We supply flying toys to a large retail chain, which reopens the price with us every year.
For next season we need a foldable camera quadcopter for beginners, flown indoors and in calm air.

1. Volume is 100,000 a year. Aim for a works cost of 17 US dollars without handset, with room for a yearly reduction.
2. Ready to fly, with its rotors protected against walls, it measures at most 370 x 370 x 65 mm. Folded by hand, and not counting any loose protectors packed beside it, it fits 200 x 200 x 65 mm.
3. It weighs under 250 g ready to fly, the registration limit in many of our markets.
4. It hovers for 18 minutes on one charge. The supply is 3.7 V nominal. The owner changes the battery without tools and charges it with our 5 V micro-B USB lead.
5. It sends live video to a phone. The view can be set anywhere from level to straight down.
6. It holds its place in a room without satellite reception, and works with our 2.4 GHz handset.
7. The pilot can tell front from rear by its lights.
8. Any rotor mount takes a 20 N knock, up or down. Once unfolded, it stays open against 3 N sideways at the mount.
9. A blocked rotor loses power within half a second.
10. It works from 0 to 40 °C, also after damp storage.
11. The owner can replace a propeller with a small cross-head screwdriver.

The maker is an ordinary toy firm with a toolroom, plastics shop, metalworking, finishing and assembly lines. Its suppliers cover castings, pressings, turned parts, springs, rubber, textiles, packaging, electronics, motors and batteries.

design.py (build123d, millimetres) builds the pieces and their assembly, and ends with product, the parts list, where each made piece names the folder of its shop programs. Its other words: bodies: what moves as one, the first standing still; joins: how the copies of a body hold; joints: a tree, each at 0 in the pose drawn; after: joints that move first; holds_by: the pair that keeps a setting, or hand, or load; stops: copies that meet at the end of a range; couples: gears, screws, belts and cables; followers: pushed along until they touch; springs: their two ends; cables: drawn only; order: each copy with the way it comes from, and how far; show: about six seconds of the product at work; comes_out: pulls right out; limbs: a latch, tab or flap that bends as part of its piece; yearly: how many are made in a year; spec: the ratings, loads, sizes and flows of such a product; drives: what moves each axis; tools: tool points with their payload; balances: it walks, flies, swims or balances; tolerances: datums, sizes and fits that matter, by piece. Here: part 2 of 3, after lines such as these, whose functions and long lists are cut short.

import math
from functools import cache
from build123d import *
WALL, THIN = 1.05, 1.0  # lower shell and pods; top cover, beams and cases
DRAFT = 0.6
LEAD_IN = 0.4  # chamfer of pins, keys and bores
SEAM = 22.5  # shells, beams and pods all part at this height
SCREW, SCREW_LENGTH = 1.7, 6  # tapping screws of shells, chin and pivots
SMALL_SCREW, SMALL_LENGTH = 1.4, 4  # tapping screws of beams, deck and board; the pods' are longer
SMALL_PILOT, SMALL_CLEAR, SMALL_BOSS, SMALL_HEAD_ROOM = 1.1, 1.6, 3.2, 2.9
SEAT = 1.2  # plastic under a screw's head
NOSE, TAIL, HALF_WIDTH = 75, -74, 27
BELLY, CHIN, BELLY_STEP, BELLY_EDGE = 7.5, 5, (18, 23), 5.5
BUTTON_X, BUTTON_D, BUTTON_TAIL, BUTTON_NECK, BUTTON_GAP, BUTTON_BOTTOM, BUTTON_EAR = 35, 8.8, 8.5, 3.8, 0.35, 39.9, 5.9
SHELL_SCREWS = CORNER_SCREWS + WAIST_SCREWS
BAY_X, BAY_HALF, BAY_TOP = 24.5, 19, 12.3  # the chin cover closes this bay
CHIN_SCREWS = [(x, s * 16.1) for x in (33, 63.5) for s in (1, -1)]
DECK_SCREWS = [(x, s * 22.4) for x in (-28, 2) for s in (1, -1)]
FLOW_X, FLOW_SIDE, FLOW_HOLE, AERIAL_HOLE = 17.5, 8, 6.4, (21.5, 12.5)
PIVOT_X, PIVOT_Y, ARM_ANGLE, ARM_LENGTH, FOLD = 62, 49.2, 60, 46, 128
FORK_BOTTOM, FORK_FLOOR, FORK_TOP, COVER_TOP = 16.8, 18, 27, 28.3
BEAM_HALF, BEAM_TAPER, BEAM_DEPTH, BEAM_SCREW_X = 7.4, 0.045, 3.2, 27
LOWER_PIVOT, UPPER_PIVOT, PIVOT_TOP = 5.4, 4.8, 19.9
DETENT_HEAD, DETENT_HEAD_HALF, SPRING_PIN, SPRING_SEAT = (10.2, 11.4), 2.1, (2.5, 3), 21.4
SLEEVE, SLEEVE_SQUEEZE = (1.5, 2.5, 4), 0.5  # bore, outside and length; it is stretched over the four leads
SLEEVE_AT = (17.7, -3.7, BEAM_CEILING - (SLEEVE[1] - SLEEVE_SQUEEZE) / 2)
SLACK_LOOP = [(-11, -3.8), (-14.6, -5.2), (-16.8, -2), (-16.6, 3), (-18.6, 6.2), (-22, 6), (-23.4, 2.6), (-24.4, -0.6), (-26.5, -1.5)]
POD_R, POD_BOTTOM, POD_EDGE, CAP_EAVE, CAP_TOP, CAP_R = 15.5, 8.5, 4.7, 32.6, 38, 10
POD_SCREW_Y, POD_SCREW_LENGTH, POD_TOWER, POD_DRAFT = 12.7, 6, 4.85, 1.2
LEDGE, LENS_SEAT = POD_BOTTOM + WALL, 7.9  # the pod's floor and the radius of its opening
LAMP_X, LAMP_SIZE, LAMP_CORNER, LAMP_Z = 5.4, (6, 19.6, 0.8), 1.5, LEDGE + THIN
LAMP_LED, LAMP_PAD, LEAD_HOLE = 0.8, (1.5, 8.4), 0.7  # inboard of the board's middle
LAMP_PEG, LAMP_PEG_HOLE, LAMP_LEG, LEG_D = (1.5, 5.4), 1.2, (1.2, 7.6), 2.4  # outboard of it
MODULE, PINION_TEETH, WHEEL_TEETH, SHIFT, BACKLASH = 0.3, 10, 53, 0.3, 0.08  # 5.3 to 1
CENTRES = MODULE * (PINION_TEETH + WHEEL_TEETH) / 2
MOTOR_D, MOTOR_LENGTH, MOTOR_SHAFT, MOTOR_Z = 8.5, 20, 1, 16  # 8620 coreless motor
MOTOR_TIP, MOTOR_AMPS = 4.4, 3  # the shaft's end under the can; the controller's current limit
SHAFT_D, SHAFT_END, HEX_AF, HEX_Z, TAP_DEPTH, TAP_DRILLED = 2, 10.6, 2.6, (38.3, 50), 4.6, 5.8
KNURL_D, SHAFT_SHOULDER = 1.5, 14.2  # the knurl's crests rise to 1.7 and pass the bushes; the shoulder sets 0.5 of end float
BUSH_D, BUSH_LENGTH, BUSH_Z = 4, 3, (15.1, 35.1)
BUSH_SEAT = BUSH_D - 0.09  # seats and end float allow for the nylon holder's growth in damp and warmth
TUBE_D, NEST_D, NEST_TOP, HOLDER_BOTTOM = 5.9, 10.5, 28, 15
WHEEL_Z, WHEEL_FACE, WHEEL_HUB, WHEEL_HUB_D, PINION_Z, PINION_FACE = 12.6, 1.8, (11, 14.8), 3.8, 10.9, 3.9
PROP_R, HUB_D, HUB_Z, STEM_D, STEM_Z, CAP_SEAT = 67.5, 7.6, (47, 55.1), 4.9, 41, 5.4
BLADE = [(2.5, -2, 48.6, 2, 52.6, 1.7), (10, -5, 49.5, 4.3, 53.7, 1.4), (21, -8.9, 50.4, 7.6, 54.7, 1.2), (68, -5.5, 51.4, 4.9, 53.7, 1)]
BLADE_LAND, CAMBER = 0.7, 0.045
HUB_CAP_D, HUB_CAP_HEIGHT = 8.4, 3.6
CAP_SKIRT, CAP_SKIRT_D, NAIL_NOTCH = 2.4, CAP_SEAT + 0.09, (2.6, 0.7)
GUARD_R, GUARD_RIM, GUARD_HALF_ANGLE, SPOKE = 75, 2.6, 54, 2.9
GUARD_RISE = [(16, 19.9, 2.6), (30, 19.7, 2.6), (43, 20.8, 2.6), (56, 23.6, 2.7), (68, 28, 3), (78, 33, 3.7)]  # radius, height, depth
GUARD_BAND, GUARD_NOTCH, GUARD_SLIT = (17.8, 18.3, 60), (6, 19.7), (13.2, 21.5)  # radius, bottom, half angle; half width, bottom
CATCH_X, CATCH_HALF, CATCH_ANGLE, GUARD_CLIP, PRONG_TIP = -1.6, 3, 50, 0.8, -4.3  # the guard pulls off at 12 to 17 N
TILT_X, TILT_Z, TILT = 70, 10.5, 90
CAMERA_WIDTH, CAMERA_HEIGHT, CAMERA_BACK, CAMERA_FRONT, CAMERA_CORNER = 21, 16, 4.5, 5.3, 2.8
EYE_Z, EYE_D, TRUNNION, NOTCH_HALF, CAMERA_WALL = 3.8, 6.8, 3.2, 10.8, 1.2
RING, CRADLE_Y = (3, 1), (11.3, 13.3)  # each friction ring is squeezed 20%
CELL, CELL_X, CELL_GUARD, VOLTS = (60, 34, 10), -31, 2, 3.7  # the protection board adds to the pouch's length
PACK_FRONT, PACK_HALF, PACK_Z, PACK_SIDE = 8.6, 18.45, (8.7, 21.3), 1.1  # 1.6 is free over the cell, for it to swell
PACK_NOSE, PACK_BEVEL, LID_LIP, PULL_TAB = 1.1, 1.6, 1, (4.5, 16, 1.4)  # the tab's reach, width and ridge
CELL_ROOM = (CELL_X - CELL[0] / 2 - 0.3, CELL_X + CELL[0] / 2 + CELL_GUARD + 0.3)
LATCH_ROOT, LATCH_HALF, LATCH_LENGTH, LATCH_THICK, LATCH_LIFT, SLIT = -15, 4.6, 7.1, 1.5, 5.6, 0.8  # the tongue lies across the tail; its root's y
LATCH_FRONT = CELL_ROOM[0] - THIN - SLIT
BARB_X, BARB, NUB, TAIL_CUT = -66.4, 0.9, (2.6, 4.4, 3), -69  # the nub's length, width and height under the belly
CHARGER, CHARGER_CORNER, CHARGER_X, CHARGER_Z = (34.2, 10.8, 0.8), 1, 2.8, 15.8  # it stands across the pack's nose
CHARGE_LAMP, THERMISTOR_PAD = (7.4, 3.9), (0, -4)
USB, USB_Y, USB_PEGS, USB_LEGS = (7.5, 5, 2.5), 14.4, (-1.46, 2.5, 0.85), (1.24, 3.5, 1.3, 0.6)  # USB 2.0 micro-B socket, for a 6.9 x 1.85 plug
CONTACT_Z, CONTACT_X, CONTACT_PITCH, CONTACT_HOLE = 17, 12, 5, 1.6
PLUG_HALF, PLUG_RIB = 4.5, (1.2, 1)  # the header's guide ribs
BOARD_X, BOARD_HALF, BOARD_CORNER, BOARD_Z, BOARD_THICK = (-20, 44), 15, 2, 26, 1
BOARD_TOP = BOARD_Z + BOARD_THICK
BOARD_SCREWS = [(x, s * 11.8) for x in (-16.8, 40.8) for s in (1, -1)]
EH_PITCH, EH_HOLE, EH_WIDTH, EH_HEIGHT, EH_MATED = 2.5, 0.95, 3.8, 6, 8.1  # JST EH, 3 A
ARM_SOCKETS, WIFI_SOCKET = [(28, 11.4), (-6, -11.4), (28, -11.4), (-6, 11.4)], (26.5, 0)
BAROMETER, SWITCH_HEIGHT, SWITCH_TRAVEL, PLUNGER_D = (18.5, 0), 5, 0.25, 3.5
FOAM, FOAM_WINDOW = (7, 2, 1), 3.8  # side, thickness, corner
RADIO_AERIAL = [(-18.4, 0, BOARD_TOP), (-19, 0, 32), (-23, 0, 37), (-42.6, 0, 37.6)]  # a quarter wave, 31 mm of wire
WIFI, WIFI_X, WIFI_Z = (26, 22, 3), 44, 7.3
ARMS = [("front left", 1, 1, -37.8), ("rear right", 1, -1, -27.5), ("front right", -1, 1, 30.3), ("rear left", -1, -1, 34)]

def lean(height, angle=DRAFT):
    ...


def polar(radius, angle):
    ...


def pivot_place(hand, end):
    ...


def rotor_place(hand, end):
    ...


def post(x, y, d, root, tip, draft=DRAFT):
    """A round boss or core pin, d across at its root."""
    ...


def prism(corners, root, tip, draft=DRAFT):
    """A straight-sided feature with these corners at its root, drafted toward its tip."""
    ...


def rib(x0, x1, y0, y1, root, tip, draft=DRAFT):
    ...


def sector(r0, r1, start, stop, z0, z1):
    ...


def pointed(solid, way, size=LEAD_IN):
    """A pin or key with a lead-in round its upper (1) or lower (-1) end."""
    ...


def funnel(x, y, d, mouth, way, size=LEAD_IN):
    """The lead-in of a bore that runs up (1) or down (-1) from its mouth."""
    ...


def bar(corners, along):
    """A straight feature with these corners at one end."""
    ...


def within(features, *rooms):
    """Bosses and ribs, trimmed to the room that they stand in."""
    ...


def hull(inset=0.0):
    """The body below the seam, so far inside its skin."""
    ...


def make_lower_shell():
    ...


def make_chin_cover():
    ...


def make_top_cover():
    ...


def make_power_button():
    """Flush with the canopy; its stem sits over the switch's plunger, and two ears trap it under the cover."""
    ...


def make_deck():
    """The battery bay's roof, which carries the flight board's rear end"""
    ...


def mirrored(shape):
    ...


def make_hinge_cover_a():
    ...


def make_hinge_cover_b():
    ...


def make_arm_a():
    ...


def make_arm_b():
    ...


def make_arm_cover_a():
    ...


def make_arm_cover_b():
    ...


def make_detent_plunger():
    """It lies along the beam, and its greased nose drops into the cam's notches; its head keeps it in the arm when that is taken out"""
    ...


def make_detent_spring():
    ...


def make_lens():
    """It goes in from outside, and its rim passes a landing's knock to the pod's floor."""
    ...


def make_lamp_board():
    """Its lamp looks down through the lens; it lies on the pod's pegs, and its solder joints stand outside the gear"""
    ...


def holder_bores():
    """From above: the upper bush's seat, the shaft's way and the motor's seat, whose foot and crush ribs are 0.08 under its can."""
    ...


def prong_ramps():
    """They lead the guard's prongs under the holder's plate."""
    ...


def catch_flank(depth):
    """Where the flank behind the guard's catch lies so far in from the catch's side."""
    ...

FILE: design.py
def make_motor_holder():
    """One moulding sets the gears' centres. The pod's towers locate it, their screws clamp its ears, and its legs hold the lamp board down"""
    under, leg = SEAM - THIN, LAMP_X + LAMP_LEG[0]
    edge = leg + LEG_D / 2 + 0.1
    with BuildPart() as holder:
        with BuildSketch(Plane.XY.offset(under)):
            Polygon((-2.2, -14), (2.2, -14), (2.9, -10.6), (edge, -9), (edge, 9), (2.9, 10.6), (2.2, 14), (-2.2, 14), (-2.2, 8), (-8, 4), (-8, -4), (-2.2, -8), align=None)
            with Locations((0, POD_SCREW_Y), (0, -POD_SCREW_Y)):
                Circle(SMALL_CLEAR / 2, mode=Mode.SUBTRACT)
        extrude(amount=THIN)
        for root, tube_end, nest_end in ((SEAM, CAP_TOP, NEST_TOP), (under, HOLDER_BOTTOM, HOLDER_BOTTOM)):
            add([post(0, 0, TUBE_D, root, tube_end), post(-CENTRES, 0, NEST_D, root, nest_end), rib(-CENTRES + 4, -2, -0.6, 0.6, root, nest_end)])
        add(post(-CENTRES, 0, NEST_D, under, SEAM, 0))
        for s in (1, -1):
            add(post(leg, s * LAMP_LEG[1], LEG_D, under, LAMP_Z + LAMP_SIZE[2]))
            tower = post(0, s * POD_SCREW_Y, POD_TOWER + 0.15, under, under - 1.5, -15)
            add(rib(-1.9, 1.9, s * (POD_SCREW_Y - 3.6), s * (POD_SCREW_Y - 1.9), under, under - 1.2, 0).cut(tower))
        catch = [(0.5, 2), (0, CATCH_HALF), catch_flank(0), catch_flank(GUARD_CLIP + 0.3)]
        add(prism(catch + [(x, -y) for x, y in reversed(catch)], under, GUARD_NOTCH[1] - 0.2, 0))
        add([*holder_bores(), *prong_ramps(), funnel(0, 0, BUSH_SEAT, HOLDER_BOTTOM, 1, 0.3)], mode=Mode.SUBTRACT)
        add([post(0, 0, BUSH_SEAT, HOLDER_BOTTOM, BUSH_Z[0] + BUSH_LENGTH, 0), post(-CENTRES, 0, 4.2, HOLDER_BOTTOM, MOTOR_Z, 0)], mode=Mode.SUBTRACT)
        add(rib(-POD_R, -CENTRES - 3.9, -6, 6, HOLDER_BOTTOM, MOTOR_Z, 0), mode=Mode.SUBTRACT)
    return holder.part


def gear_outline(teeth, shift, addendum, z):
    """Involute teeth at 20 degrees, the first on +x."""
    pitch, alpha = MODULE * teeth / 2, math.radians(20)
    base, tip, root = pitch * math.cos(alpha), pitch + MODULE * (addendum + shift), pitch - MODULE * (1.4 - shift)
    thick = MODULE * (math.pi / 2 + 2 * shift * math.tan(alpha)) - BACKLASH / 2

    def half(radius):
        roll = math.acos(min(base / radius, 1))
        return math.degrees(thick / 2 / pitch + math.tan(alpha) - alpha - math.tan(roll) + roll)

    start, step = max(base, root), 360 / teeth
    radii = (start, (start + tip) / 2, tip)
    with BuildSketch(Plane.XY.offset(z)) as outline:
        with BuildLine():
            for angle in (k * step for k in range(teeth)):
                for side in (-1, 1):
                    ThreePointArc(*(polar(r, angle + side * half(r)) for r in radii))
                    if root < start:
                        Line(polar(root, angle + side * half(start)), polar(start, angle + side * half(start)))
                Line(polar(tip, angle - half(tip)), polar(tip, angle + half(tip)))
                Line(polar(root, angle + half(start)), polar(root, angle + step - half(start)))
        make_face()
    return outline.sketch


def make_main_gear():
    with BuildPart() as wheel:
        extrude(gear_outline(WHEEL_TEETH, -SHIFT, 1, WHEEL_Z), amount=WHEEL_FACE, dir=(0, 0, 1))
        with BuildSketch(Plane.XY.offset(WHEEL_Z)) as windows:
            Circle(6.5)
            Circle(2.8, mode=Mode.SUBTRACT)
            for angle in (0, 60, 120):
                Rectangle(14, 1.2, rotation=angle, mode=Mode.SUBTRACT)
            fillet(windows.vertices(), 0.4)
        extrude(amount=WHEEL_FACE, mode=Mode.SUBTRACT)
        top, tip = WHEEL_Z + WHEEL_FACE, MODULE * (WHEEL_TEETH / 2 + 1 - SHIFT)
        with BuildSketch(Plane.XZ):  # the teeth's ends lead the pinion in
            Polygon((tip - 0.6, top + 0.1), (tip + 0.1, top + 0.1), (tip + 0.1, top - 0.4), align=None)
        revolve(mode=Mode.SUBTRACT)
        add([post(0, 0, WHEEL_HUB_D, WHEEL_Z, WHEEL_HUB[0], 0), post(0, 0, WHEEL_HUB_D, top, WHEEL_HUB[1], 0)])
        # It is pressed onto the knurl until the shaft's shoulder meets the step in its bore
        pilot = SHAFT_D + 0.06
        add([post(0, 0, KNURL_D - 0.08, *WHEEL_HUB, 0), post(0, 0, pilot, SHAFT_SHOULDER, WHEEL_HUB[1], 0), funnel(0, 0, pilot, WHEEL_HUB[1], -1, 0.3)], mode=Mode.SUBTRACT)
    return wheel.part


def make_pinion():
    """Its blind bore stops on the end of the motor's shaft"""
    bore, top = MOTOR_SHAFT - 0.05, PINION_Z + PINION_FACE
    with BuildPart() as pinion:
        extrude(gear_outline(PINION_TEETH, SHIFT, 0.9, PINION_Z), amount=PINION_FACE, dir=(0, 0, 1))
        add([post(0, 0, bore, MOTOR_Z - MOTOR_TIP, top, 0), funnel(0, 0, bore, top, -1, 0.3)], mode=Mode.SUBTRACT)
    return pinion.part


def make_rotor_shaft():
    """Its hexagon drives the propeller and takes the M1.6 screw; the gear sits on a knurl at the other, thinner end"""
    with BuildPart() as shaft:
        add([pointed(post(0, 0, KNURL_D, SHAFT_END, SHAFT_SHOULDER, 0), -1, 0.3), post(0, 0, SHAFT_D, SHAFT_SHOULDER, HEX_Z[0], 0)])
        with BuildSketch(Plane.XY.offset(HEX_Z[0])):
            RegularPolygon(HEX_AF / math.sqrt(3), 6)
        extrude(amount=HEX_Z[1] - HEX_Z[0])
        add([post(0, 0, 1.6, HEX_Z[1], HEX_Z[1] - TAP_DEPTH, 0), post(0, 0, 1.25, HEX_Z[1], HEX_Z[1] - TAP_DRILLED + 0.3, 0)], mode=Mode.SUBTRACT)
    return shaft.part


def blade_rows(count=19):
    """The blade's rows at even steps."""
    rows = []
    for k in range(count):
        radius = BLADE[0][0] + (BLADE[-1][0] - BLADE[0][0]) * k / (count - 1)
        a, b = next((a, b) for a, b in zip(BLADE, BLADE[1:]) if radius <= b[0] + 1e-6)
        rows.append([u + (v - u) * (radius - a[0]) / (b[0] - a[0]) for u, v in zip(a, b)])
    return rows


def blade_points(row, lift, bulge):
    """Trailing edge, middle and leading edge of a row's camber line, raised so far; raised edges stand back, which blunts the blade."""
    radius, y0, z0, y1, z1, _ = row
    back, slope = 0.7 * abs(lift), (z1 - z0) / (y1 - y0)
    return [(radius, y0 + back, z0 + lift + slope * back), (radius, (y0 + y1) / 2, (z0 + z1) / 2 + CAMBER * (y1 - y0) + bulge), (radius, y1 - back, z1 + lift - slope * back)]


@cache
def make_propeller_ccw():
    with BuildPart() as propeller:
        rows = []
        for row in blade_rows():
            upper, lower = (blade_points(row, s * BLADE_LAND / 2, s * row[5] / 2) for s in (1, -1))
            trailing, _, leading = blade_points(row, 0, 0)
            rows.append(Wire([Edge.make_three_point_arc(*upper), Edge.make_line(upper[2], leading), Edge.make_line(leading, lower[2]),
                              Edge.make_three_point_arc(*lower[::-1]), Edge.make_line(lower[0], trailing), Edge.make_line(trailing, upper[0])]))
        add(Solid.make_loft(rows))
        with BuildSketch(Plane.XY.offset(HUB_Z[0])):  # the tip's corners are rounded
            with Locations((PROP_R, (BLADE[-1][1] + BLADE[-1][3]) / 2)):
                Rectangle(8, 16)
                RectangleRounded(20, 11, 3.2, align=(Align.MAX, Align.CENTER), mode=Mode.SUBTRACT)
        extrude(amount=10, mode=Mode.SUBTRACT)
        add(propeller.part.rotate(Axis.Z, 180))
        add(post(0, 0, HUB_D, HUB_Z[0] + 1, HUB_Z[1]))
        add([post(0, 0, HUB_D, HUB_Z[0] + 1, HUB_Z[0], 45), post(0, 0, STEM_D, HUB_Z[0], STEM_Z)])
        add([propeller_socket(), post(0, 0, HEX_AF + 1.2, STEM_Z, STEM_Z + 0.7, 45)], mode=Mode.SUBTRACT)
        add([post(0, 0, 1.8, HEX_Z[1], HUB_Z[1], 0), post(0, 0, CAP_SEAT, HEX_Z[1] + SEAT, HUB_Z[1], 0)], mode=Mode.SUBTRACT)
        # Two notches let a nail under the cap
        add(rib(-HUB_D, HUB_D, -NAIL_NOTCH[0] / 2, NAIL_NOTCH[0] / 2, HUB_Z[1] - NAIL_NOTCH[1], HUB_Z[1] + 1, 0), mode=Mode.SUBTRACT)
    return propeller.part


def propeller_socket():
    return prism([polar((HEX_AF + 0.04) / math.sqrt(3), 60 * k) for k in range(6)], HEX_Z[1], STEM_Z, -DRAFT)


def make_propeller_cw():
    return mirrored(make_propeller_ccw())


def make_hub_cap():
    radius, skirt = HUB_CAP_D / 2, CAP_SKIRT_D / 2
    with BuildPart() as hub_cap:
        with BuildSketch(Plane.XZ):
            with BuildLine():
                Polyline((0, HUB_CAP_HEIGHT), (0, HUB_CAP_HEIGHT - 1.2), (1.2, HUB_CAP_HEIGHT - 1.4), (1.75, 1.2), (1.8, -CAP_SKIRT), (skirt - 0.3, -CAP_SKIRT), (skirt, LEAD_IN - CAP_SKIRT), (skirt, 0), (radius, 0), (radius - 0.1, 0.9), (radius - 0.7, 1.2))
                TangentArc((0, HUB_CAP_HEIGHT), (radius - 0.7, 1.2), tangent=(1, 0))
            make_face()
        revolve()
    return hub_cap.part


def guard_dish():
    """The spokes rise and deepen toward the rim."""
    with BuildPart() as dish:
        with BuildSketch(Plane.XZ.rotated((0, 0, -70))):
            with BuildLine():
                top, bottom = (Spline(*((r, z + s * depth / 2) for r, z, depth in GUARD_RISE)) for s in (1, -1))
                Line(top @ 0, bottom @ 0)
                Line(top @ 1, bottom @ 1)
            make_face()
        revolve(revolution_arc=140)
    return dish.part


def make_guard():
    band, band_bottom, band_angle = GUARD_BAND
    rim = GUARD_R + GUARD_RIM / 2
    with BuildPart() as guard:
        # The fan of spokes and rim in plan, cut from a dish
        with BuildSketch(Plane.XY.offset(BAY_TOP)) as fan:
            with BuildLine():
                Polyline(polar(rim, -GUARD_HALF_ANGLE), (0, 0), polar(rim, GUARD_HALF_ANGLE))
                ThreePointArc(polar(rim, GUARD_HALF_ANGLE), (rim, 0), polar(rim, -GUARD_HALF_ANGLE))
            make_face()
            Circle(rim - GUARD_RIM, mode=Mode.SUBTRACT)
            for angle in (-GUARD_HALF_ANGLE, 0, GUARD_HALF_ANGLE):
                Rectangle(rim + 1, SPOKE, rotation=angle, align=(Align.MIN, Align.CENTER))
            Circle(rim, mode=Mode.INTERSECT)
            Circle(band - 1.2, mode=Mode.SUBTRACT)
            fillet([v for v in fan.vertices() if abs(Vector(v).length - (rim - GUARD_RIM)) < 0.01], 2)
            fillet([v for v in fan.vertices() if abs(Vector(v).length - rim) < 0.01 and abs(v.Y) > rim * math.sin(math.radians(GUARD_HALF_ANGLE + 0.5))], 2.6)
        extrude(amount=CAP_TOP)
        add(guard_dish(), mode=Mode.INTERSECT)
        skins = [f for f in guard.faces() if f.geom_type == GeomType.REVOLUTION]
        fillet([e for f in skins for e in f.edges() if math.hypot(*tuple(e @ 0.5)[:2]) > band], 0.7)
        # The band lies round the pod; its fin and plug go into the slot
        section = [(POD_R + 0.15, band_bottom), (band - 0.3, band_bottom), (band, band_bottom + 1.5), (band - 0.3, SEAM - 0.1), (POD_R + 0.05, SEAM - 0.1)]
        add(Solid.revolve(Face(Wire.make_polygon([(r, 0, z) for r, z in section])), 2 * band_angle, Axis.Z).rotate(Axis.Z, -band_angle))
        add(sector(POD_R - 1.8, POD_R + 0.5, -52, 52, GUARD_SLIT[1] + 0.1, SEAM - 0.1))
        add(rib(POD_R - 4, POD_R + 0.5, 0.1 - GUARD_NOTCH[0], GUARD_NOTCH[0] - 0.1, GUARD_NOTCH[1] + 0.05, SEAM - 0.1, 0))
        # Two prongs hook behind the holder's catch; their tips slope to find the way under its plate
        root, low, high = POD_R - 3.5, GUARD_NOTCH[1] + 0.05, SEAM - THIN - 0.1
        heel, hook = ((x, y + 0.07) for x, y in (catch_flank(0), catch_flank(GUARD_CLIP)))
        prong = [(root, heel[1]), heel, hook, (hook[0] - 0.4, hook[1]), (PRONG_TIP, heel[1] + 0.1), (PRONG_TIP, heel[1] + 1.3), (root, GUARD_NOTCH[0] - 0.1)]
        add([prism([(x, s * y) for x, y in prong], low, high, 0) for s in (1, -1)])
        add(bar([(PRONG_TIP - 0.2, -6, high - 1), (hook[0] + 0.2, -6, high + 0.1), (PRONG_TIP - 0.2, -6, high + 0.1)], (0, 12, 0)), mode=Mode.SUBTRACT)
    return guard.part


# ---------------------------------------------------------------- nose camera

def camera_half(side, inset):
    """The case before (1) or behind (-1) its trunnions, so far inside its skin."""
    depth = (CAMERA_FRONT if side > 0 else CAMERA_BACK) - inset
    with BuildPart() as case:
        with BuildSketch(Plane.YZ):
            with Locations((0, CAMERA_HEIGHT / 2 - CAMERA_BACK)):
                RectangleRounded(CAMERA_WIDTH - 2 * inset, CAMERA_HEIGHT - 2 * inset, CAMERA_CORNER - inset)
        extrude(amount=side * depth, taper=DRAFT)
        with BuildSketch(Plane.XZ) as profile:
            low, high = inset - CAMERA_BACK - 0.01, CAMERA_HEIGHT
            if side > 0:  # the face's chin is bevelled
                Polygon((-1, low), (depth - 2.6, low), (depth + 0.4, low + 2.6), (depth + 0.4, high), (-1, high), align=None)
            else:  # the back is round about the trunnions
                Polygon((1, low), (-depth - 0.01, low), (-depth - 0.01, high), (1, high), align=None)
                fillet([v for v in profile.vertices() if v.X < -1 and v.Y < 0], depth - 0.1)
        extrude(amount=CAMERA_WIDTH, both=True, mode=Mode.INTERSECT)
    return case.part.solid()


def half_trunnions(side):
    pins = [Solid.make_cylinder(TRUNNION / 2, CRADLE_Y[1] - CAMERA_WIDTH / 2 + CAMERA_WALL - 0.2, Plane((0, s * (CAMERA_WIDTH / 2 - CAMERA_WALL + 0.2), 0), z_dir=(0, s, 0))) for s in (1, -1)]
    return [pin & rib(0, side * 3, -20, 20, -3, 3, 0) for pin in pins]


def along_x(shape):
    """A feature drawn along z, laid along x: its x becomes y and its y becomes z."""
    return shape.moved(Plane.YZ.location)


def make_camera_face():
    with BuildPart() as face:
        add([camera_half(1, 0), *half_trunnions(1)])
        add(camera_half(1, CAMERA_WALL), mode=Mode.SUBTRACT)
        with BuildSketch(Plane.YZ.offset(CAMERA_FRONT)):
            with Locations((0, EYE_Z + 0.2)):
                RectangleRounded(17, 11, 2.6)
        extrude(amount=0.4, taper=45)
        add(along_x(post(0, EYE_Z, EYE_D, 1, CAMERA_FRONT + 1, 0)), mode=Mode.SUBTRACT)
        add([along_x(rib(s * 4.35, s * 5.5, EYE_Z - 3, EYE_Z + 3, CAMERA_FRONT - CAMERA_WALL, 1.8, 0)) for s in (1, -1)])  # keep the module upright
    return face.part


def make_camera_back():
    with BuildPart() as back:
        add([camera_half(-1, 0), *half_trunnions(-1)])
        add(camera_half(-1, CAMERA_WALL), mode=Mode.SUBTRACT)
        # Two posts behind the module, tongues that find the face, and the slot in which the ribbon is glued
        add([along_x(post(0, EYE_Z + s * 2.6, 2, CAMERA_WALL - CAMERA_BACK, 0.3)) for s in (1, -1)])
        for s in (1, -1):
            inner = CAMERA_WIDTH / 2 - CAMERA_WALL
            add(along_x(rib(s * (inner - 1.3), s * (inner + 0.3), 3, 8, CAMERA_WALL - CAMERA_BACK, 0)))
            add(along_x(pointed(rib(s * (inner - 1.25), s * (inner - 0.05), 3.1, 7.9, 0, 1.5), 1, 0.3)))
        add(along_x(rib(-3.5, 3.5, EYE_Z - 0.6, EYE_Z + 0.6, -CAMERA_BACK - 1, -1, 0)), mode=Mode.SUBTRACT)
    return back.part


# ---------------------------------------------------------------- battery

def pack_plan(inset):
    """The pack's outline, with a lead-in at each corner of its nose."""
    front, half, nose = PACK_FRONT + 0.1 - inset, PACK_HALF - inset * PACK_SIDE / THIN, PACK_NOSE - 0.6 * inset
    return [(TAIL - 2, -half), (front - nose, -half), (front, nose - half), (front, half - nose), (front - nose, half), (TAIL - 2, half)]


def pack(inset):
    """The case, so far inside its skin. Its bevelled lower edges key it, and lead its nose in."""
    side, floor = inset * PACK_SIDE / THIN, PACK_Z[0] + inset
    front, half = PACK_FRONT - inset - (PACK_NOSE - 0.6 * inset), PACK_HALF - 0.1 - side - (PACK_BEVEL - 0.6 * inset)
    with BuildPart() as case:
        with BuildSketch(Plane.XY.offset(PACK_Z[1])):
            Polygon(*pack_plan(inset), align=None)
        extrude(amount=floor - PACK_Z[1], taper=DRAFT)
        add([bar([(TAIL - 3, s * (half + y), floor + z) for y, z in ((-1, -1), (3, 3), (3, -1))], (PACK_FRONT - TAIL + 5, 0, 0)) for s in (1, -1)], mode=Mode.SUBTRACT)
        add(bar([(front + x, -HALF_WIDTH, floor + z) for x, z in ((-1, -1), (3, 3), (3, -1))], (0, 2 * HALF_WIDTH, 0)), mode=Mode.SUBTRACT)
        add(hull(side), mode=Mode.INTERSECT)
    return case.part.solid()


def pack_notches():
    """For the header's blades in the nose, and for the charging lead in the left side."""
    x = CHARGER_X + CHARGER[2]
    return [rib(PACK_FRONT - 2, PACK_FRONT + 1, -4, 4, CONTACT_Z - 2.5, SEAM, -DRAFT),
            rib(x - 0.15, x + USB[2] + 0.35, PACK_HALF - 2, PACK_HALF + 1, CHARGER_Z - USB[0] / 2 - 0.3, SEAM, -DRAFT)]


def make_battery_case():
    """It slides in from the tail. The cell is taped to its plain floor between two bulkheads, with the charge board before and the latch behind them"""
    floor, (back, front) = PACK_Z[0] + THIN, CELL_ROOM
    with BuildPart() as case:
        add(pack(0))
        add(pack(THIN), mode=Mode.SUBTRACT)
        inside = [rib(back - THIN, back, -PACK_HALF, PACK_HALF, PACK_Z[1], PACK_Z[0], -DRAFT)]
        for s in (1, -1):
            inside.append(rib(front + 0.3, CHARGER_X - 0.05, s * 5, s * PACK_HALF, PACK_Z[0], PACK_Z[1]))
            inside.append(rib(CHARGER_X - 0.5, CHARGER_X + 2, s * 6, s * 7.2, PACK_Z[0], CHARGER_Z - CHARGER[1] / 2, 0))
        add(within(inside, pack(THIN / 2)))
        add(pack_notches(), mode=Mode.SUBTRACT)
        # The tongue, whose barb clicks into the belly; a thumb presses its nub and draws the pack out by it
        rear = LATCH_FRONT - LATCH_LENGTH
        add(rib(rear, LATCH_FRONT, LATCH_ROOT - 1.5, LATCH_HALF, floor - 0.2, PACK_Z[0] + LATCH_THICK, 0))
        with BuildSketch(Plane.XY.offset(BELLY)):
            with Locations(((rear + LATCH_FRONT) / 2, LATCH_ROOT)):
                Rectangle(LATCH_LENGTH + 2 * SLIT - 0.3, LATCH_HALF - LATCH_ROOT + SLIT, align=(Align.CENTER, Align.MIN))
                Rectangle(LATCH_LENGTH - 0.3, LATCH_HALF - LATCH_ROOT, align=(Align.CENTER, Align.MIN), mode=Mode.SUBTRACT)
        extrude(amount=floor - BELLY + 1.5, mode=Mode.SUBTRACT)
        with BuildSketch(Plane.XZ):
            Polygon((BARB_X, PACK_Z[0]), (BARB_X, PACK_Z[0] - BARB), (BARB_X + 0.5, PACK_Z[0] - BARB), (LATCH_FRONT - 0.2, PACK_Z[0]), align=None)
        extrude(amount=LATCH_HALF, both=True)
        add(pointed(rib(BARB_X + 0.3, BARB_X + 0.3 + NUB[0], -NUB[1] / 2, NUB[1] / 2, PACK_Z[0], BELLY - NUB[2]), -1))
    return case.part


def make_battery_lid():
    """With the pull tab, a window for the charge lamp, and a post that stops the latch"""
    (reach, width, ridge), top = PULL_TAB, PACK_Z[1] + THIN
    with BuildPart() as lid:
        add(prism(pack_plan(0), PACK_Z[1], top, 0) & hull())
        add(bar([(PACK_FRONT + 0.2, -PACK_HALF, top - 0.7), (PACK_FRONT + 0.2, -PACK_HALF, top + 0.1), (PACK_FRONT - 0.6, -PACK_HALF, top + 0.1)], (0, 2 * PACK_HALF, 0)), mode=Mode.SUBTRACT)
        with BuildSketch(Plane.XY.offset(PACK_Z[1])):
            with Locations((TAIL - reach, 0)):
                RectangleRounded(reach + 4, width, 2, align=(Align.MIN, Align.CENTER))
        extrude(amount=THIN)
        add(pointed(rib(TAIL - reach, TAIL - reach + 1.3, 2 - width / 2, width / 2 - 2, top, top + ridge, 0), 1, 0.3))
        # Lips between the bulkheads find the case and take the cement; a tongue closes the notch over the socket
        for s in (1, -1):
            add(pointed(rib(CELL_ROOM[0] + 0.1, CELL_ROOM[1] + 0.3, s * (PACK_HALF - PACK_SIDE - 1.1), s * (PACK_HALF - PACK_SIDE - 0.05), PACK_Z[1], PACK_Z[1] - LID_LIP), -1, 0.3))
        x = CHARGER_X + CHARGER[2]
        add(rib(x - 0.1, x + USB[2] + 0.3, PACK_HALF - PACK_SIDE, PACK_HALF - 0.05, PACK_Z[1], CHARGER_Z + USB[0] / 2 + 0.3))
        add(post(BARB_X, 0, 2.4, PACK_Z[1], PACK_Z[0] + LATCH_THICK + lean(1.1 - LATCH_ROOT, LATCH_LIFT) + 0.1))
        add(post(x + 1, CHARGE_LAMP[0], 1.6, PACK_Z[1], top, 0), mode=Mode.SUBTRACT)
    return lid.part


def make_charge_board():
    """It carries the blade socket, the USB socket and the charger"""
    with BuildPart() as board:
        with BuildSketch():
            RectangleRounded(*CHARGER[:2], CHARGER_CORNER)
            with Locations([(s * CONTACT_PITCH / 2, CONTACT_Z - CHARGER_Z) for s in (1, -1)]):
                Circle(CONTACT_HOLE / 2, mode=Mode.SUBTRACT)
            with Locations(THERMISTOR_PAD):
                Circle(LEAD_HOLE / 2, mode=Mode.SUBTRACT)
            with Locations([(USB_Y + USB_PEGS[0], s * USB_PEGS[1]) for s in (1, -1)]):
                Circle(USB_PEGS[2] / 2, mode=Mode.SUBTRACT)
            with Locations([(USB_Y + USB_LEGS[0], s * USB_LEGS[1]) for s in (1, -1)]):
                SlotOverall(*USB_LEGS[2:], mode=Mode.SUBTRACT)
        extrude(amount=CHARGER[2])
    return board.part


# ---------------------------------------------------------------- flight board

def eh_pins(count):
    return [(k - (count - 1) / 2) * EH_PITCH for k in range(count)]


def make_flight_board():
    with BuildPart() as board:
        with BuildSketch():
            with Locations((sum(BOARD_X) / 2, 0)):
                RectangleRounded(BOARD_X[1] - BOARD_X[0], 2 * BOARD_HALF, BOARD_CORNER)
            with Locations(BOARD_SCREWS):
                Circle(SMALL_CLEAR / 2, mode=Mode.SUBTRACT)
            with Locations([(x + pin, y) for x, y in ARM_SOCKETS for pin in eh_pins(4)] + [(WIFI_SOCKET[0], WIFI_SOCKET[1] + pin) for pin in eh_pins(3)]):
                Circle(EH_HOLE / 2, mode=Mode.SUBTRACT)
            with Locations((CONTACT_X, CONTACT_PITCH / 2), (CONTACT_X, -CONTACT_PITCH / 2)):
                Circle(CONTACT_HOLE / 2, mode=Mode.SUBTRACT)
            with Locations(RADIO_AERIAL[0][:2]):
                Circle(LEAD_HOLE / 2, mode=Mode.SUBTRACT)
        extrude(amount=BOARD_THICK)
    return board.part


def make_barometer_collar():
    """It stands round the barometer, and the foam above closes it against draughts"""
    with BuildPart() as collar:
        with BuildSketch():
            RectangleRounded(FOAM[0], FOAM[0], FOAM[2])
            Circle(FOAM_WINDOW / 2, mode=Mode.SUBTRACT)
        extrude(amount=FOAM[1])
    return collar.part


def make_barometer_foam():
    with BuildPart() as foam:
        with BuildSketch():
            RectangleRounded(FOAM[0], FOAM[0], FOAM[2])
        extrude(amount=FOAM[1])
    return foam.part


# ---------------------------------------------------------------- bought parts

def pan_screw(d, length, head, height, point):
    with BuildPart() as screw:
        with BuildSketch(Plane.XZ):
            tip = [(0.09 * d, -length), (d / 2, point - length)] if point else [(0.38 * d, -length), (d / 2, 0.2 - length)]
            Polygon((0, -length), *tip, (d / 2, 0), (head / 2, 0), (head / 2, 0.55 * height), (0.34 * head, height), (0, height), align=None)
        revolve()
        with BuildSketch(Plane.XY.offset(height)):
            for angle in (0, 90):
                Rectangle(0.55 * head, 0.13 * head, rotation=angle)
        extrude(amount=-0.55 * height, mode=Mode.SUBTRACT)
    return screw.part


def make_screw():
    return pan_screw(SCREW, SCREW_LENGTH, 3.2, 1.4, 0.8 * SCREW)


def make_small_screw():
    return pan_screw(SMALL_SCREW, SMALL_LENGTH, 2.66, 1.16, 0.8 * SMALL_SCREW)


def make_pod_screw():
    return pan_screw(SMALL_SCREW, POD_SCREW_LENGTH, 2.66, 1.16, 0.8 * SMALL_SCREW)


def make_propeller_screw():
    return pan_screw(1.6, 5, 3.2, 1.3, 0)


def make_motor():
    """Its shaft points down; the leads leave the end cap on top."""
    with BuildPart() as motor:
        Cylinder(MOTOR_D / 2, MOTOR_LENGTH, align=(Align.CENTER, Align.CENTER, Align.MIN))
        chamfer(motor.edges().filter_by(GeomType.CIRCLE), 0.3)
        add(post(0, 0, 2.8, 0, -0.6, 0))
        add(post(0, 0, MOTOR_SHAFT + 0.04, -0.6, MOTOR_LENGTH - 2, 0), mode=Mode.SUBTRACT)
    return motor.part


def make_motor_shaft():
    with BuildPart() as shaft:
        add(post(0, 0, MOTOR_SHAFT, -MOTOR_TIP, MOTOR_LENGTH - 2.1, 0))
    return shaft.part


def make_bush():
    with BuildPart() as bush:
        add(post(0, 0, BUSH_D, 0, BUSH_LENGTH, 0))
        chamfer(bush.edges().filter_by(GeomType.CIRCLE), 0.2)
        add(post(0, 0, SHAFT_D + 0.04, 0, BUSH_LENGTH, 0), mode=Mode.SUBTRACT)
    return bush.part


def camera_module(side, depth, barrel, stands_out):
    """Sensor and lens holder under z = 0, the lens barrel above it."""
    with BuildPart() as module:
        Box(side, side, depth, align=(Align.CENTER, Align.CENTER, Align.MAX))
        add(post(0, 0, barrel, 0, stands_out, 0))
        add(post(0, 0, 0.6 * barrel, stands_out, stands_out - 0.5, 55), mode=Mode.SUBTRACT)
    return module.part


def make_nose_camera():
    return camera_module(8.5, CAMERA_FRONT - CAMERA_WALL - 0.3, EYE_D - 0.2, 1.5)


def make_flow_camera():
    return camera_module(FLOW_SIDE, 4, FLOW_HOLE - 0.2, 0.9)


def make_wifi_module():
    with BuildPart() as module:
        Box(WIFI[0], WIFI[1], 0.8, align=(Align.CENTER, Align.CENTER, Align.MIN))
        add(rib(-6, 5, -10, 2, 0.8, 2.4, 0))  # shield can
        add([rib(9, 12.5, -4.5, 4.5, 0.8, 2.2, 0), rib(-12.5, -9, -4.5, 4.5, 0.8, 2.2, 0)])  # ribbon sockets
        add(rib(1, 7, 3.5, 7.5, 0.8, WIFI[2], 0))  # supply lead
        add(post(-6, 6.5, 2, 0.8, 2, 0))  # aerial
    return module.part


def eh_socket(count):
    half, side = (count + 1) * EH_PITCH / 2, EH_WIDTH / 2
    with BuildPart() as socket:
        add(rib(-half, half, -side, side, 0, EH_HEIGHT, 0))
        add([rib(0.6 - half, half - 0.6, 0.5 - side, side - 0.5, 1.6, EH_HEIGHT, 0), rib(-2, 2, 1, side, 2.5, EH_HEIGHT, 0)], mode=Mode.SUBTRACT)  # keyed on one side
        add([post(x, 0, EH_HOLE - 0.1, 0, -3.2, 0) for x in eh_pins(count)])
    return socket.part


def eh_plug(count):
    half, side = (count + 1) * EH_PITCH / 2, EH_WIDTH / 2
    with BuildPart() as plug:
        add(rib(0.59 - half, half - 0.59, 0.49 - side, side - 0.49, 1.6, EH_MATED - 1, 0))
        add([rib(0.25 - half, half - 0.25, -side, side, EH_MATED - 1, EH_MATED, 0), rib(-1.9, 1.9, 1, side, 2.6, EH_MATED - 1, 0)])
    return plug.part


def make_arm_socket():
    return eh_socket(4)


def make_arm_plug():
    return eh_plug(4)


def make_wifi_socket():
    return eh_socket(3)


def make_wifi_plug():
    return eh_plug(3)


def make_power_switch():
    with BuildPart() as switch:
        Box(6, 6, 3.4, align=(Align.CENTER, Align.CENTER, Align.MIN))
        add(post(0, 0, PLUNGER_D + 0.1, 1.5 - SWITCH_TRAVEL, 3.4, 0), mode=Mode.SUBTRACT)
        add([rib(x * 2.9, x * 4.6, y * 1.9, y * 2.6, 0, 0.3, 0) for x in (1, -1) for y in (1, -1)])
    return switch.part


def make_switch_plunger():
    with BuildPart() as plunger:
        add(post(0, 0, PLUNGER_D, 1.5, SWITCH_HEIGHT, 0))
    return plunger.part

def make_battery_plug():
    """It hangs under the flight board with its ribs in the shell's posts, and its two blades point to the tail."""
    with BuildPart() as plug:
        add(rib(PACK_FRONT + 0.4, CONTACT_X + 2, -PLUG_HALF, PLUG_HALF, CONTACT_Z - 2.5, BOARD_Z, 0))
        add(pointed(rib(CONTACT_X - PLUG_RIB[0] / 2, CONTACT_X + PLUG_RIB[0] / 2, -PLUG_HALF - PLUG_RIB[1], PLUG_HALF + PLUG_RIB[1], CONTACT_Z - 2.5, SEAM, 0), -1))
        for y in (CONTACT_PITCH / 2, -CONTACT_PITCH / 2):
            add([rib(PACK_FRONT - 4.5, PACK_FRONT + 1, y - 0.3, y + 0.3, CONTACT_Z - 1.5, CONTACT_Z + 1.5, 0), post(CONTACT_X, y, CONTACT_HOLE - 0.1, BOARD_Z, BOARD_TOP + 1, 0)])
    return plug.part


def make_battery_socket():
    """Its pins end flush with the board's back, toward the cell."""
    with BuildPart() as socket:
        add(rib(CHARGER_X + CHARGER[2], PACK_FRONT - THIN - 0.05, -5, 5, CONTACT_Z - 3.8, CONTACT_Z + 3.8, 0))
        add([along_x(post(s * CONTACT_PITCH / 2, CONTACT_Z, CONTACT_HOLE - 0.1, CHARGER_X + CHARGER[2], CHARGER_X, 0)) for s in (1, -1)])
        add([rib(PACK_FRONT - 4.8, PACK_FRONT, y - 0.3, y + 0.3, CONTACT_Z - 1.8, CONTACT_Z + 1.8, 0) for y in (CONTACT_PITCH / 2, -CONTACT_PITCH / 2)], mode=Mode.SUBTRACT)
    return socket.part


def make_usb_socket():
    """It lies on the charge board with its mouth toward +x."""
    (width, depth, height), mouth = USB, USB_LEGS[0] + 2.15
    with BuildPart() as socket:
        add(rib(mouth - depth, mouth, -width / 2, width / 2, 0, height, 0))
        add(rib(mouth - 3.5, mouth, -3.45, 3.45, 0.3, 2.15, 0), mode=Mode.SUBTRACT)
        add(rib(mouth - 3.5, mouth - 0.8, -2.5, 2.5, 1.2, 1.8, 0))
        add([post(USB_PEGS[0], s * USB_PEGS[1], USB_PEGS[2] - 0.1, 0, -CHARGER[2], 0) for s in (1, -1)])
    return socket.part


def make_friction_ring():
    with BuildPart() as ring:
        Torus(sum(RING) / 2, RING[1] / 2)
    return ring.part


def make_lead_sleeve():
    with BuildPart() as sleeve:
        Cylinder(SLEEVE[1] / 2, SLEEVE[2], rotation=(0, 90, 0))
        Cylinder(SLEEVE[0] / 2, SLEEVE[2], rotation=(0, 90, 0), mode=Mode.SUBTRACT)
    return sleeve.part


def make_cell():
    with BuildPart() as cell:
        Box(*CELL, align=(Align.CENTER, Align.CENTER, Align.MIN))
        fillet(cell.edges().filter_by(Axis.X), 2)
        add(rib(CELL[0] / 2, CELL[0] / 2 + CELL_GUARD, 2 - CELL[1] / 2, CELL[1] / 2 - 2, 1, CELL[2] - 1, 0))
    return cell.part


if __name__ == "__main__":
    pivots = [pivot_place(hand, end) for _, hand, end, _ in ARMS]
    rotors = [rotor_place(hand, end) for _, hand, end, _ in ARMS]
    blades = [Location(rotor.position, (0, 0, arm[3])) for rotor, arm in zip(rotors, ARMS)]
    motors = [rotor * Pos(-CENTRES, 0, 0) for rotor in rotors]
    lamps = [rotor * Pos(LAMP_X, 0, LAMP_Z + LAMP_SIZE[2]) * Rot(0, 180, 0) for rotor in rotors]
    tilt, upward = Pos(TILT_X, 0, TILT_Z), Rot(180, 0, 0)
    sockets = [Location((x, y, BOARD_TOP), (0, 0, 0 if y > 0 else 180)) for x, y in ARM_SOCKETS]
    wifi_socket = Location((*WIFI_SOCKET, BOARD_TOP), (0, 0, 90))
    screw, small_screw, pod_screw, propeller_screw = make_screw(), make_small_screw(), make_pod_screw(), make_propeller_screw()
    holder, bush, shaft, wheel, pinion = make_motor_holder(), make_bush(), make_rotor_shaft(), make_main_gear(), make_pinion()
    motor, motor_shaft, lens, lamp, guard, hub_cap = make_motor(), make_motor_shaft(), make_lens(), make_lamp_board(), make_guard(), make_hub_cap()
    arm_b, arm_cover_b, hinge_cover_b, propeller_cw = make_arm_b(), make_arm_cover_b(), make_hinge_cover_b(), make_propeller_cw()
    arm_socket, arm_plug = make_arm_socket(), make_arm_plug()
    plunger, spring, sleeve, ring = make_detent_plunger(), make_detent_spring(), make_lead_sleeve(), make_friction_ring()
    charger = Pos(CHARGER_X, 0, CHARGER_Z) * Plane.YZ.location
    sleeves = [place * Pos(SLEEVE_AT[0], arm[1] * SLEEVE_AT[1], SLEEVE_AT[2]) for place, arm in zip(pivots, ARMS)]
    assembly = Compound(children=[
        Location() * make_lower_shell(),  # Lower shell-1
        Location() * make_top_cover(),  # Top cover-1
        Location() * make_chin_cover(),  # Chin cover-1
        Location() * make_deck(),  # Deck-1
        Location() * make_power_button(),  # Power button-1
        *[place * make_hinge_cover_a() for place in pivots[:2]],  # Hinge cover A
        *[place * hinge_cover_b for place in pivots[2:]],  # Hinge cover B
        *[place * make_arm_a() for place in pivots[:2]],  # Arm A
        *[place * arm_b for place in pivots[2:]],  # Arm B
        *[place * make_arm_cover_a() for place in pivots[:2]],  # Arm cover A
        *[place * arm_cover_b for place in pivots[2:]],  # Arm cover B
        *[place * plunger for place in pivots],  # Detent plunger
        *[place * Pos(DETENT_HEAD[1], 0, SEAM) * Rot(0, 90, 0) * spring for place in pivots],  # Detent spring
        *[place * sleeve for place in sleeves],  # Lead sleeve
        *[place * holder for place in rotors],  # Motor holder
        *[place * Pos(0, 0, z) * bush for z in BUSH_Z for place in rotors],  # Bush
        *[place * Pos(0, 0, MOTOR_Z) * motor for place in motors],  # Motor
        *[place * Pos(0, 0, MOTOR_Z) * motor_shaft for place in motors],  # Motor shaft
        *[place * pinion for place in motors],  # Pinion
        *[place * wheel for place in rotors],  # Main gear
        *[place * shaft for place in blades],  # Rotor shaft
        *[place * propeller_cw for place in blades[:2]],  # Propeller CW
        *[place * make_propeller_ccw() for place in blades[2:]],  # Propeller CCW
        *[place * Pos(0, 0, HEX_Z[1] + SEAT) * propeller_screw for place in blades],  # Propeller screw
        *[place * Pos(0, 0, HUB_Z[1]) * hub_cap for place in blades],  # Hub cap
        *[place * guard for place in rotors],  # Guard
        *[place * lens for place in rotors],  # Lens
        *[place * lamp for place in lamps[::2]],  # Red lamp board
        *[place * lamp for place in lamps[1::2]],  # Blue lamp board
        tilt * make_camera_face(),  # Camera face-1
        tilt * make_camera_back(),  # Camera back-1
        *[tilt * Pos(0, s * (CAMERA_WIDTH / 2 + CRADLE_Y[0]) / 2, 0) * Rot(90, 0, 0) * ring for s in (1, -1)],  # Friction ring
        tilt * Pos(CAMERA_FRONT - CAMERA_WALL, 0, EYE_Z) * Rot(0, 90, 0) * make_nose_camera(),  # Nose camera-1
        Pos(FLOW_X, 0, CHIN + WALL) * upward * make_flow_camera(),  # Flow camera-1
        Pos(WIFI_X, 0, WIFI_Z) * make_wifi_module(),  # Wi-Fi module-1
        Pos(0, 0, BOARD_Z) * make_flight_board(),  # Flight board-1
        Pos(*BAROMETER, BOARD_TOP) * make_barometer_collar(),  # Barometer collar-1
        Pos(*BAROMETER, BOARD_TOP + FOAM[1]) * make_barometer_foam(),  # Barometer foam-1
        *[place * arm_socket for place in sockets],  # Arm socket
        *[place * arm_plug for place in sockets],  # Arm plug
        wifi_socket * make_wifi_socket(),  # Wi-Fi socket-1
        wifi_socket * make_wifi_plug(),  # Wi-Fi plug-1
        Pos(BUTTON_X, 0, BOARD_TOP) * make_power_switch(),  # Power switch-1
        Pos(BUTTON_X, 0, BOARD_TOP) * make_switch_plunger(),  # Switch plunger-1
        Location() * make_battery_plug(),  # Battery plug-1
        Location() * make_battery_case(),  # Battery case-1
        Location() * make_battery_lid(),  # Battery lid-1
        Location() * make_battery_socket(),  # Battery socket-1
        charger * make_charge_board(),  # Charge board-1
        charger * Pos(USB_Y, 0, CHARGER[2]) * make_usb_socket(),  # USB socket-1
        Pos(CELL_X, 0, PACK_Z[0] + THIN) * make_cell(),  # Cell-1
        *[Pos(x, y, FORK_TOP - SEAT) * upward * screw for x, y in SHELL_SCREWS],  # Shell screw
        *[Pos(x, y, BAY_TOP - SEAT) * upward * screw for x, y in CHIN_SCREWS],  # Chin screw
        *[place * Pos(0, 0, PIVOT_TOP - SEAT) * upward * screw for place in pivots],  # Pivot screw
        *[place * Pos(0, s * POD_SCREW_Y, SEAM - THIN - SEAT) * upward * pod_screw for s in (1, -1) for place in rotors],  # Pod screw
        *[place * Pos(BEAM_SCREW_X, 0, SEAM - BEAM_DEPTH + SEAT) * upward * small_screw for place in pivots],  # Beam screw
        *[Pos(x, y, SEAM + THIN) * small_screw for x, y in DECK_SCREWS],  # Deck screw
        *[Pos(x, y, BOARD_TOP) * small_screw for x, y in BOARD_SCREWS],  # Board screw
    ])


# ---------------------------------------------------------------- the product

def handed(name, k):
    """The copy of a piece with two hands that arm k takes."""
    return f"{name} {'A' if ARMS[k - 1][1] > 0 else 'B'}-{(k - 1) % 2 + 1}"


def propeller_of(k):
    return f"Propeller {'CW' if ARMS[k - 1][1] > 0 else 'CCW'}-{(k - 1) % 2 + 1}"


def lamp_of(k):
    return f"{'Red' if ARMS[k - 1][2] > 0 else 'Blue'} lamp board-{(k + 1) // 2}"


def on_arm(k, x, y, z):
    """A point of arm A's frame, on arm k."""
    _, hand, end, _ = ARMS[k - 1]
    return [round(v, 3) for v in (pivot_place(hand, end) * Pos(x, hand * y, z)).position]


def outward(k):
    return [round(b - a, 4) for a, b in zip(on_arm(k, 0, 0, 0), on_arm(k, 1, 0, 0))]


def copies(name, count=4):
    return [f"{name}-{k}" for k in range(1, count + 1)]


def cable(d, colour, *stretches):
    """Each stretch is a body and its points; the cable runs through each point toward the next."""
    points = [(body, Vector(*p)) for body, *stretch in stretches for p in stretch]
    through = []
    for i, (body, here) in enumerate(points):
        ways = [(b[1] - a[1]).normalized() for a, b in zip(points[max(i - 1, 0):i + 1], points[max(i, 1):i + 2])]
        through.append([body, [round(v, 2) for v in here], [round(v, 3) for v in sum(ways, Vector()).normalized()]])
    return {"d": d, "finish": f"{colour} plastic", "through": through}


def arm_leads(k):
    """Two motor leads down the hump, and two lamp leads glued in the pod's gutters and up its corners; along the beam, through the pinched sleeve, round the pivot with slack, to the arm's plug."""
    name, hand, end, _ = ARMS[k - 1]
    motor_top, pod = MOTOR_Z + MOTOR_LENGTH, ARM_LENGTH
    colours = (("red", "blue") if hand > 0 else ("white", "black")) + ("yellow", "green")
    leads = []
    for pin, colour in enumerate(colours):
        lamp = pin > 1
        s = (1, -1)[pin % 2] * (hand if lamp else 1)  # the lamp board has no hand: the yellow lead goes to its plus pad in every pod
        z = SLEEVE_AT[2] + (-0.35 if lamp else 0.35)
        if lamp:
            gutter = [(LAMP_X - LAMP_PAD[0], LAMP_PAD[1], LAMP_Z - 0.3), (2, 9.3, LEDGE + 0.4), *((*polar(LENS_SEAT + THIN + 0.65, angle), LEDGE + 0.4) for angle in (90, 115, 140)),
                      (-10.6, 4.5, LEDGE + 0.6), (-12.6, 4.4, 12), (-12.95, 4.5, 15), (-12.95, 4.5, 21)]
            start = [*((pod + x, s * y, height) for x, y, height in gutter), (pod - 14.9, s * 2.9, z), (pod - 16.6, s * 1.2 - 1.6, z)]
        else:
            start = [(pod - CENTRES - 1, s * 1.5, motor_top + 0.4), (pod - CENTRES - 3.6, s * 1.3, motor_top + 0.55), (pod - 14.5, s, motor_top - 1.5), (pod - 14.6, s, 26), (pod - 16, s * 0.7 - 1.4, z)]
        x, y, _ = SLEEVE_AT
        beam_run = [(BEAM_SCREW_X, s * 0.45 - 2.8, z), *((x + way * SLEEVE[2] / 2, y + s * 0.4, z) for way in (1, -1)), (7, s * 0.45 - 3.4, z),
                    *((*polar(3.5 - s * 0.45, angle), z) for angle in (270, 235)), (*polar(6.6, 200 - s * 4), z)]
        fork_run = [(*bend, SEAM + 2.9 - 0.8 * pin) for bend in SLACK_LOOP]
        x, y = ARM_SOCKETS[k - 1]
        x, side, top = x + hand * end * eh_pins(4)[pin], hand * end, BOARD_TOP + EH_MATED
        body_run = [(end * 44 - 1.2 * s, side * 19.5, z + 2.8), (end * 37 if end > 0 else -24, side * (17.5 + s * 0.6), z + 7), (x, side * 16.4, top + 0.4), (x, side * 13.6, top + 2), (x, y, top)]
        leads.append(cable(0.6 if lamp else 0.8, colour, (f"{name} arm", *(on_arm(k, *p) for p in start + beam_run)), ("body", *(on_arm(k, *p) for p in fork_run), *body_run)))
    return leads


def wifi_lead(pin, colour):
    y, top = eh_pins(3)[pin], BOARD_TOP + EH_MATED
    return cable(0.8, colour, ("body", (WIFI_SOCKET[0], y, top), (WIFI_SOCKET[0] + 2.5, y / 2 + 2.4, top + 2.4), (BUTTON_X, pin + 4.4, top + 1), (BOARD_X[1] + 2.5, pin + 4.4, 29), (WIFI_X + 4, pin + 4.4, 18), (WIFI_X + 4, pin + 4.4, WIFI_Z + WIFI[2])))


def put(names, way=None, travel=30):
    step = {"put": [names] if isinstance(names, str) else names}
    return step | {"from": way, "travel": travel} if way else step


def arm_steps(k):
    motor = [put([f"Motor-{k}", f"Motor shaft-{k}"]), put(f"Pinion-{k}", DOWN, 10)]
    drive = [put(f"Motor holder-{k}"), put(f"Bush-{k}", DOWN, 10), put(f"Bush-{k + 4}", UP, 10), put(f"Rotor shaft-{k}", UP, 35), put(f"Main gear-{k}", DOWN, 10), put(f"@motor {k}", UP)]
    detent = [put(f"Detent plunger-{k}"), put(f"Detent spring-{k}", outward(k), 10)]
    arm = [put(handed("Arm", k)), put(f"Lens-{k}", DOWN, 10), put(lamp_of(k), UP), put(f"@drive {k}", UP),
           put(f"@detent {k}", UP, 10), put(f"Lead sleeve-{k}", UP, 10), put(handed("Arm cover", k), UP, 35),
           put([f"Pod screw-{k}", f"Pod screw-{k + 4}", f"Beam screw-{k}"], DOWN)]
    return [{"group": f"{name} {k}", "steps": steps} for name, steps in (("motor", motor), ("drive", drive), ("detent", detent), ("arm", arm))]


def folded(diagonal, angle):
    return {f"{name} fold": angle for name, hand, _, _ in ARMS if hand == diagonal}


def spun(turns):
    return {f"{name} rotor": 360 * turns for name, *_ in ARMS}


def made(folder, material, finish, **more):
    return {"folder": folder, "material": material, "finish": finish, **more}


def bought(name, material, finish, grams):
    return {"bought": name, "material": material, "finish": finish, "grams": grams}


UP, DOWN, BLACK = [0, 0, 1], [0, 0, -1], "#1b1b1d plastic"
EACH = list(enumerate((arm[0] for arm in ARMS), 1))
PRONGS = (("one", 1), ("two", -1))
GUARD_OFF, PRONG_SPREAD = 200, 3.7
KNOCK = 20
RATIO = WHEEL_TEETH / PINION_TEETH
MOTOR = "coreless DC motor 8620, 3.7 V 9 W, 55000 rpm, 1 mm shaft with knurled end"
SWITCH = "tactile push switch 6 x 6 x 5, 12 V 50 mA, 1.6 N"

product = {
    "name": "Folding camera quadcopter",
    "yearly": 100000,
    "pieces": {
        **{name: made(name.lower().replace(" ", "_"), "ABS", BLACK) for name in (
            "Lower shell", "Top cover", "Chin cover", "Deck", "Power button", "Hinge cover A", "Hinge cover B", "Arm A", "Arm B", "Arm cover A", "Arm cover B",
            "Battery case", "Battery lid")},
        "Propeller CW": made("propeller_cw", "PP", BLACK),
        "Propeller CCW": made("propeller_ccw", "PP", BLACK),
        "Motor holder": made("motor_holder", "PA6", BLACK),
        "Main gear": made("main_gear", "acetal (POM)", "white plastic"),
        "Pinion": made("pinion", "PA6", "white plastic"),
        "Detent plunger": made("detent_plunger", "acetal (POM)", "black plastic"),
        "Detent spring": made("detent_spring", "spring steel", "steel"),
        "Rotor shaft": made("rotor_shaft", "bolt steel 23MnB4", "blackened steel", threads=[{"male": False, "d": 1.6, "pitch": 0.35, "from": [0, 0, HEX_Z[1]], "to": [0, 0, HEX_Z[1] - TAP_DEPTH]}]),
        "Hub cap": made("hub_cap", "ABS", "chrome"),
        "Guard": made("guard", "PP", BLACK),
        "Lens": made("lens", "PC", "#d9d6dc plastic"),
        "Camera face": made("camera_face", "ABS", "#e6e6e4 plastic"),
        "Camera back": made("camera_back", "ABS", "#e6e6e4 plastic"),
        "Flight board": made("flight_board", "FR4", "green"),
        "Charge board": made("charge_board", "FR4", "green"),
        "Red lamp board": made("red_lamp_board", "FR4", "white"),
        "Blue lamp board": made("blue_lamp_board", "FR4", "white"),
        "Barometer collar": made("barometer_collar", "foam", "black foam"),
        "Barometer foam": made("barometer_foam", "foam", "black foam"),
        "Motor": bought(MOTOR, "steel", "nickel", 4.8),
        "Motor shaft": bought(MOTOR, "steel", "steel", 0.2),
        "Bush": bought("oil-filled sintered bronze bush 2 x 4 x 3", "bronze", "brass", 0.18),
        "Nose camera": bought("camera module 1080p with ribbon, 2.8 V 0.3 W", "PC", "black plastic", 0.6),
        "Flow camera": bought("optical flow camera module with ribbon, 2.8 V 0.1 W", "PC", "black plastic", 0.5),
        "Wi-Fi module": bought("Wi-Fi video module 2.4 GHz for two cameras, 3.7 V 0.9 W", "FR4", "dark green plastic", 2.2),
        "Cell": bought("lithium polymer pouch cell 103460, 3.7 V 2000 mAh 15 C, with protection board and thermistor", "aluminium", "aluminium", 36),
        "Battery socket": bought("battery blade socket, 2 poles, 15 A", "PA6", "black plastic", 0.7),
        "USB socket": bought("USB micro-B socket Molex 105017, 5 poles, 1.8 A", "steel", "nickel", 0.2),
        "Battery plug": bought("battery blade header with guide ribs, 2 poles, 15 A", "PA6", "black plastic", 0.8),
        "Arm socket": bought("JST B4B-EH-A header, 4 poles, 3 A", "PA6", "white plastic", 0.25),
        "Arm plug": bought("JST EHR-4 plug, 4 poles, 3 A", "PA6", "white plastic", 0.15),
        "Wi-Fi socket": bought("JST B3B-EH-A header, 3 poles, 3 A", "PA6", "white plastic", 0.19),
        "Wi-Fi plug": bought("JST EHR-3 plug, 3 poles, 3 A", "PA6", "white plastic", 0.12),
        "Power switch": bought(SWITCH, "PA6", "steel", 0.2),
        "Switch plunger": bought(SWITCH, "PA6", "black plastic", 0.04),
        "Lead sleeve": bought(f"silicone sleeve {SLEEVE[0]} x {SLEEVE[1]}, {SLEEVE[2]} long", "silicone", "black rubber", 0.02),
        "Friction ring": {"bought": f"ORING {RING[0]}x{RING[1]}"},
        "Propeller screw": {"bought": "ISO7045 M1.6x5"},
        **{name: {"bought": f"TAPPING {SCREW}x{SCREW_LENGTH}"} for name in ("Shell screw", "Chin screw", "Pivot screw")},
        "Pod screw": {"bought": f"TAPPING {SMALL_SCREW}x{POD_SCREW_LENGTH}"},
        **{name: {"bought": f"TAPPING {SMALL_SCREW}x{SMALL_LENGTH}"} for name in ("Beam screw", "Deck screw", "Board screw")},
    },
    "bodies": {
        "body": ["Lower shell-1"],
        **{f"{name} arm": [handed("Arm", k), handed("Arm cover", k), lamp_of(k), *(f"{piece}-{k}" for piece in ("Motor holder", "Motor", "Bush", "Lens", "Pod screw", "Beam screw", "Detent spring", "Lead sleeve")),
                           f"Bush-{k + 4}", f"Pod screw-{k + 4}"] for k, name in EACH},
        **{f"{name} propeller": [propeller_of(k), *(f"{piece}-{k}" for piece in ("Rotor shaft", "Main gear", "Propeller screw", "Hub cap"))] for k, name in EACH},
        **{f"{name} pinion": [f"Motor shaft-{k}", f"Pinion-{k}"] for k, name in EACH},
        **{f"{name} plunger": [f"Detent plunger-{k}"] for k, name in EACH},
        **{f"{name} guard": [f"Guard-{k}"] for k, name in EACH},
        "camera": ["Camera face-1", "Camera back-1", "Nose camera-1", *copies("Friction ring", 2)],
        "battery": ["Battery case-1", "Battery lid-1", "Charge board-1", "Battery socket-1", "USB socket-1", "Cell-1"],
        "button": ["Switch plunger-1", "Power button-1"],
    },
    "joins": [
        *(join for k, _ in EACH for join in (
            [f"Bush-{k}", f"Motor holder-{k}", "press"], [f"Bush-{k + 4}", f"Motor holder-{k}", "press"], [f"Motor-{k}", f"Motor holder-{k}", "press"],
            [f"Pinion-{k}", f"Motor shaft-{k}", "press"], [f"Main gear-{k}", f"Rotor shaft-{k}", "press"],
            [f"Motor-{k}", f"Motor holder-{k}", "glue"],  # a drop in the nest's slot, since damp, warm nylon loses its grip
            [f"Hub cap-{k}", propeller_of(k), "press"],
            [f"Lens-{k}", handed("Arm", k), "glue"],
            [f"Propeller screw-{k}", f"Rotor shaft-{k}", "glue"],  # thread lock, which a screwdriver undoes
            [f"Arm socket-{k}", "Flight board-1", "solder"],
            [f"Arm plug-{k}", f"Arm socket-{k}", "press"])),  # the plugs hold by their sprung contacts and a dimple
        *([name, "Flight board-1", "solder"] for name in ("Wi-Fi socket-1", "Battery plug-1", "Power switch-1")),
        ["Wi-Fi plug-1", "Wi-Fi socket-1", "press"],
        ["Barometer collar-1", "Flight board-1", "glue"],
        ["Barometer foam-1", "Barometer collar-1", "glue"],
        ["Flow camera-1", "Lower shell-1", "glue"],
        ["Wi-Fi module-1", "Chin cover-1", "glue"],  # double-sided tape on the rails
        ["Camera back-1", "Camera face-1", "glue"],
        *([name, "Charge board-1", "solder"] for name in ("Battery socket-1", "USB socket-1")),
        ["Cell-1", "Battery case-1", "glue"],  # double-sided tape on the floor
        ["Battery lid-1", "Battery case-1", "glue"],  # solvent cement on rim, bulkheads and lips
    ],
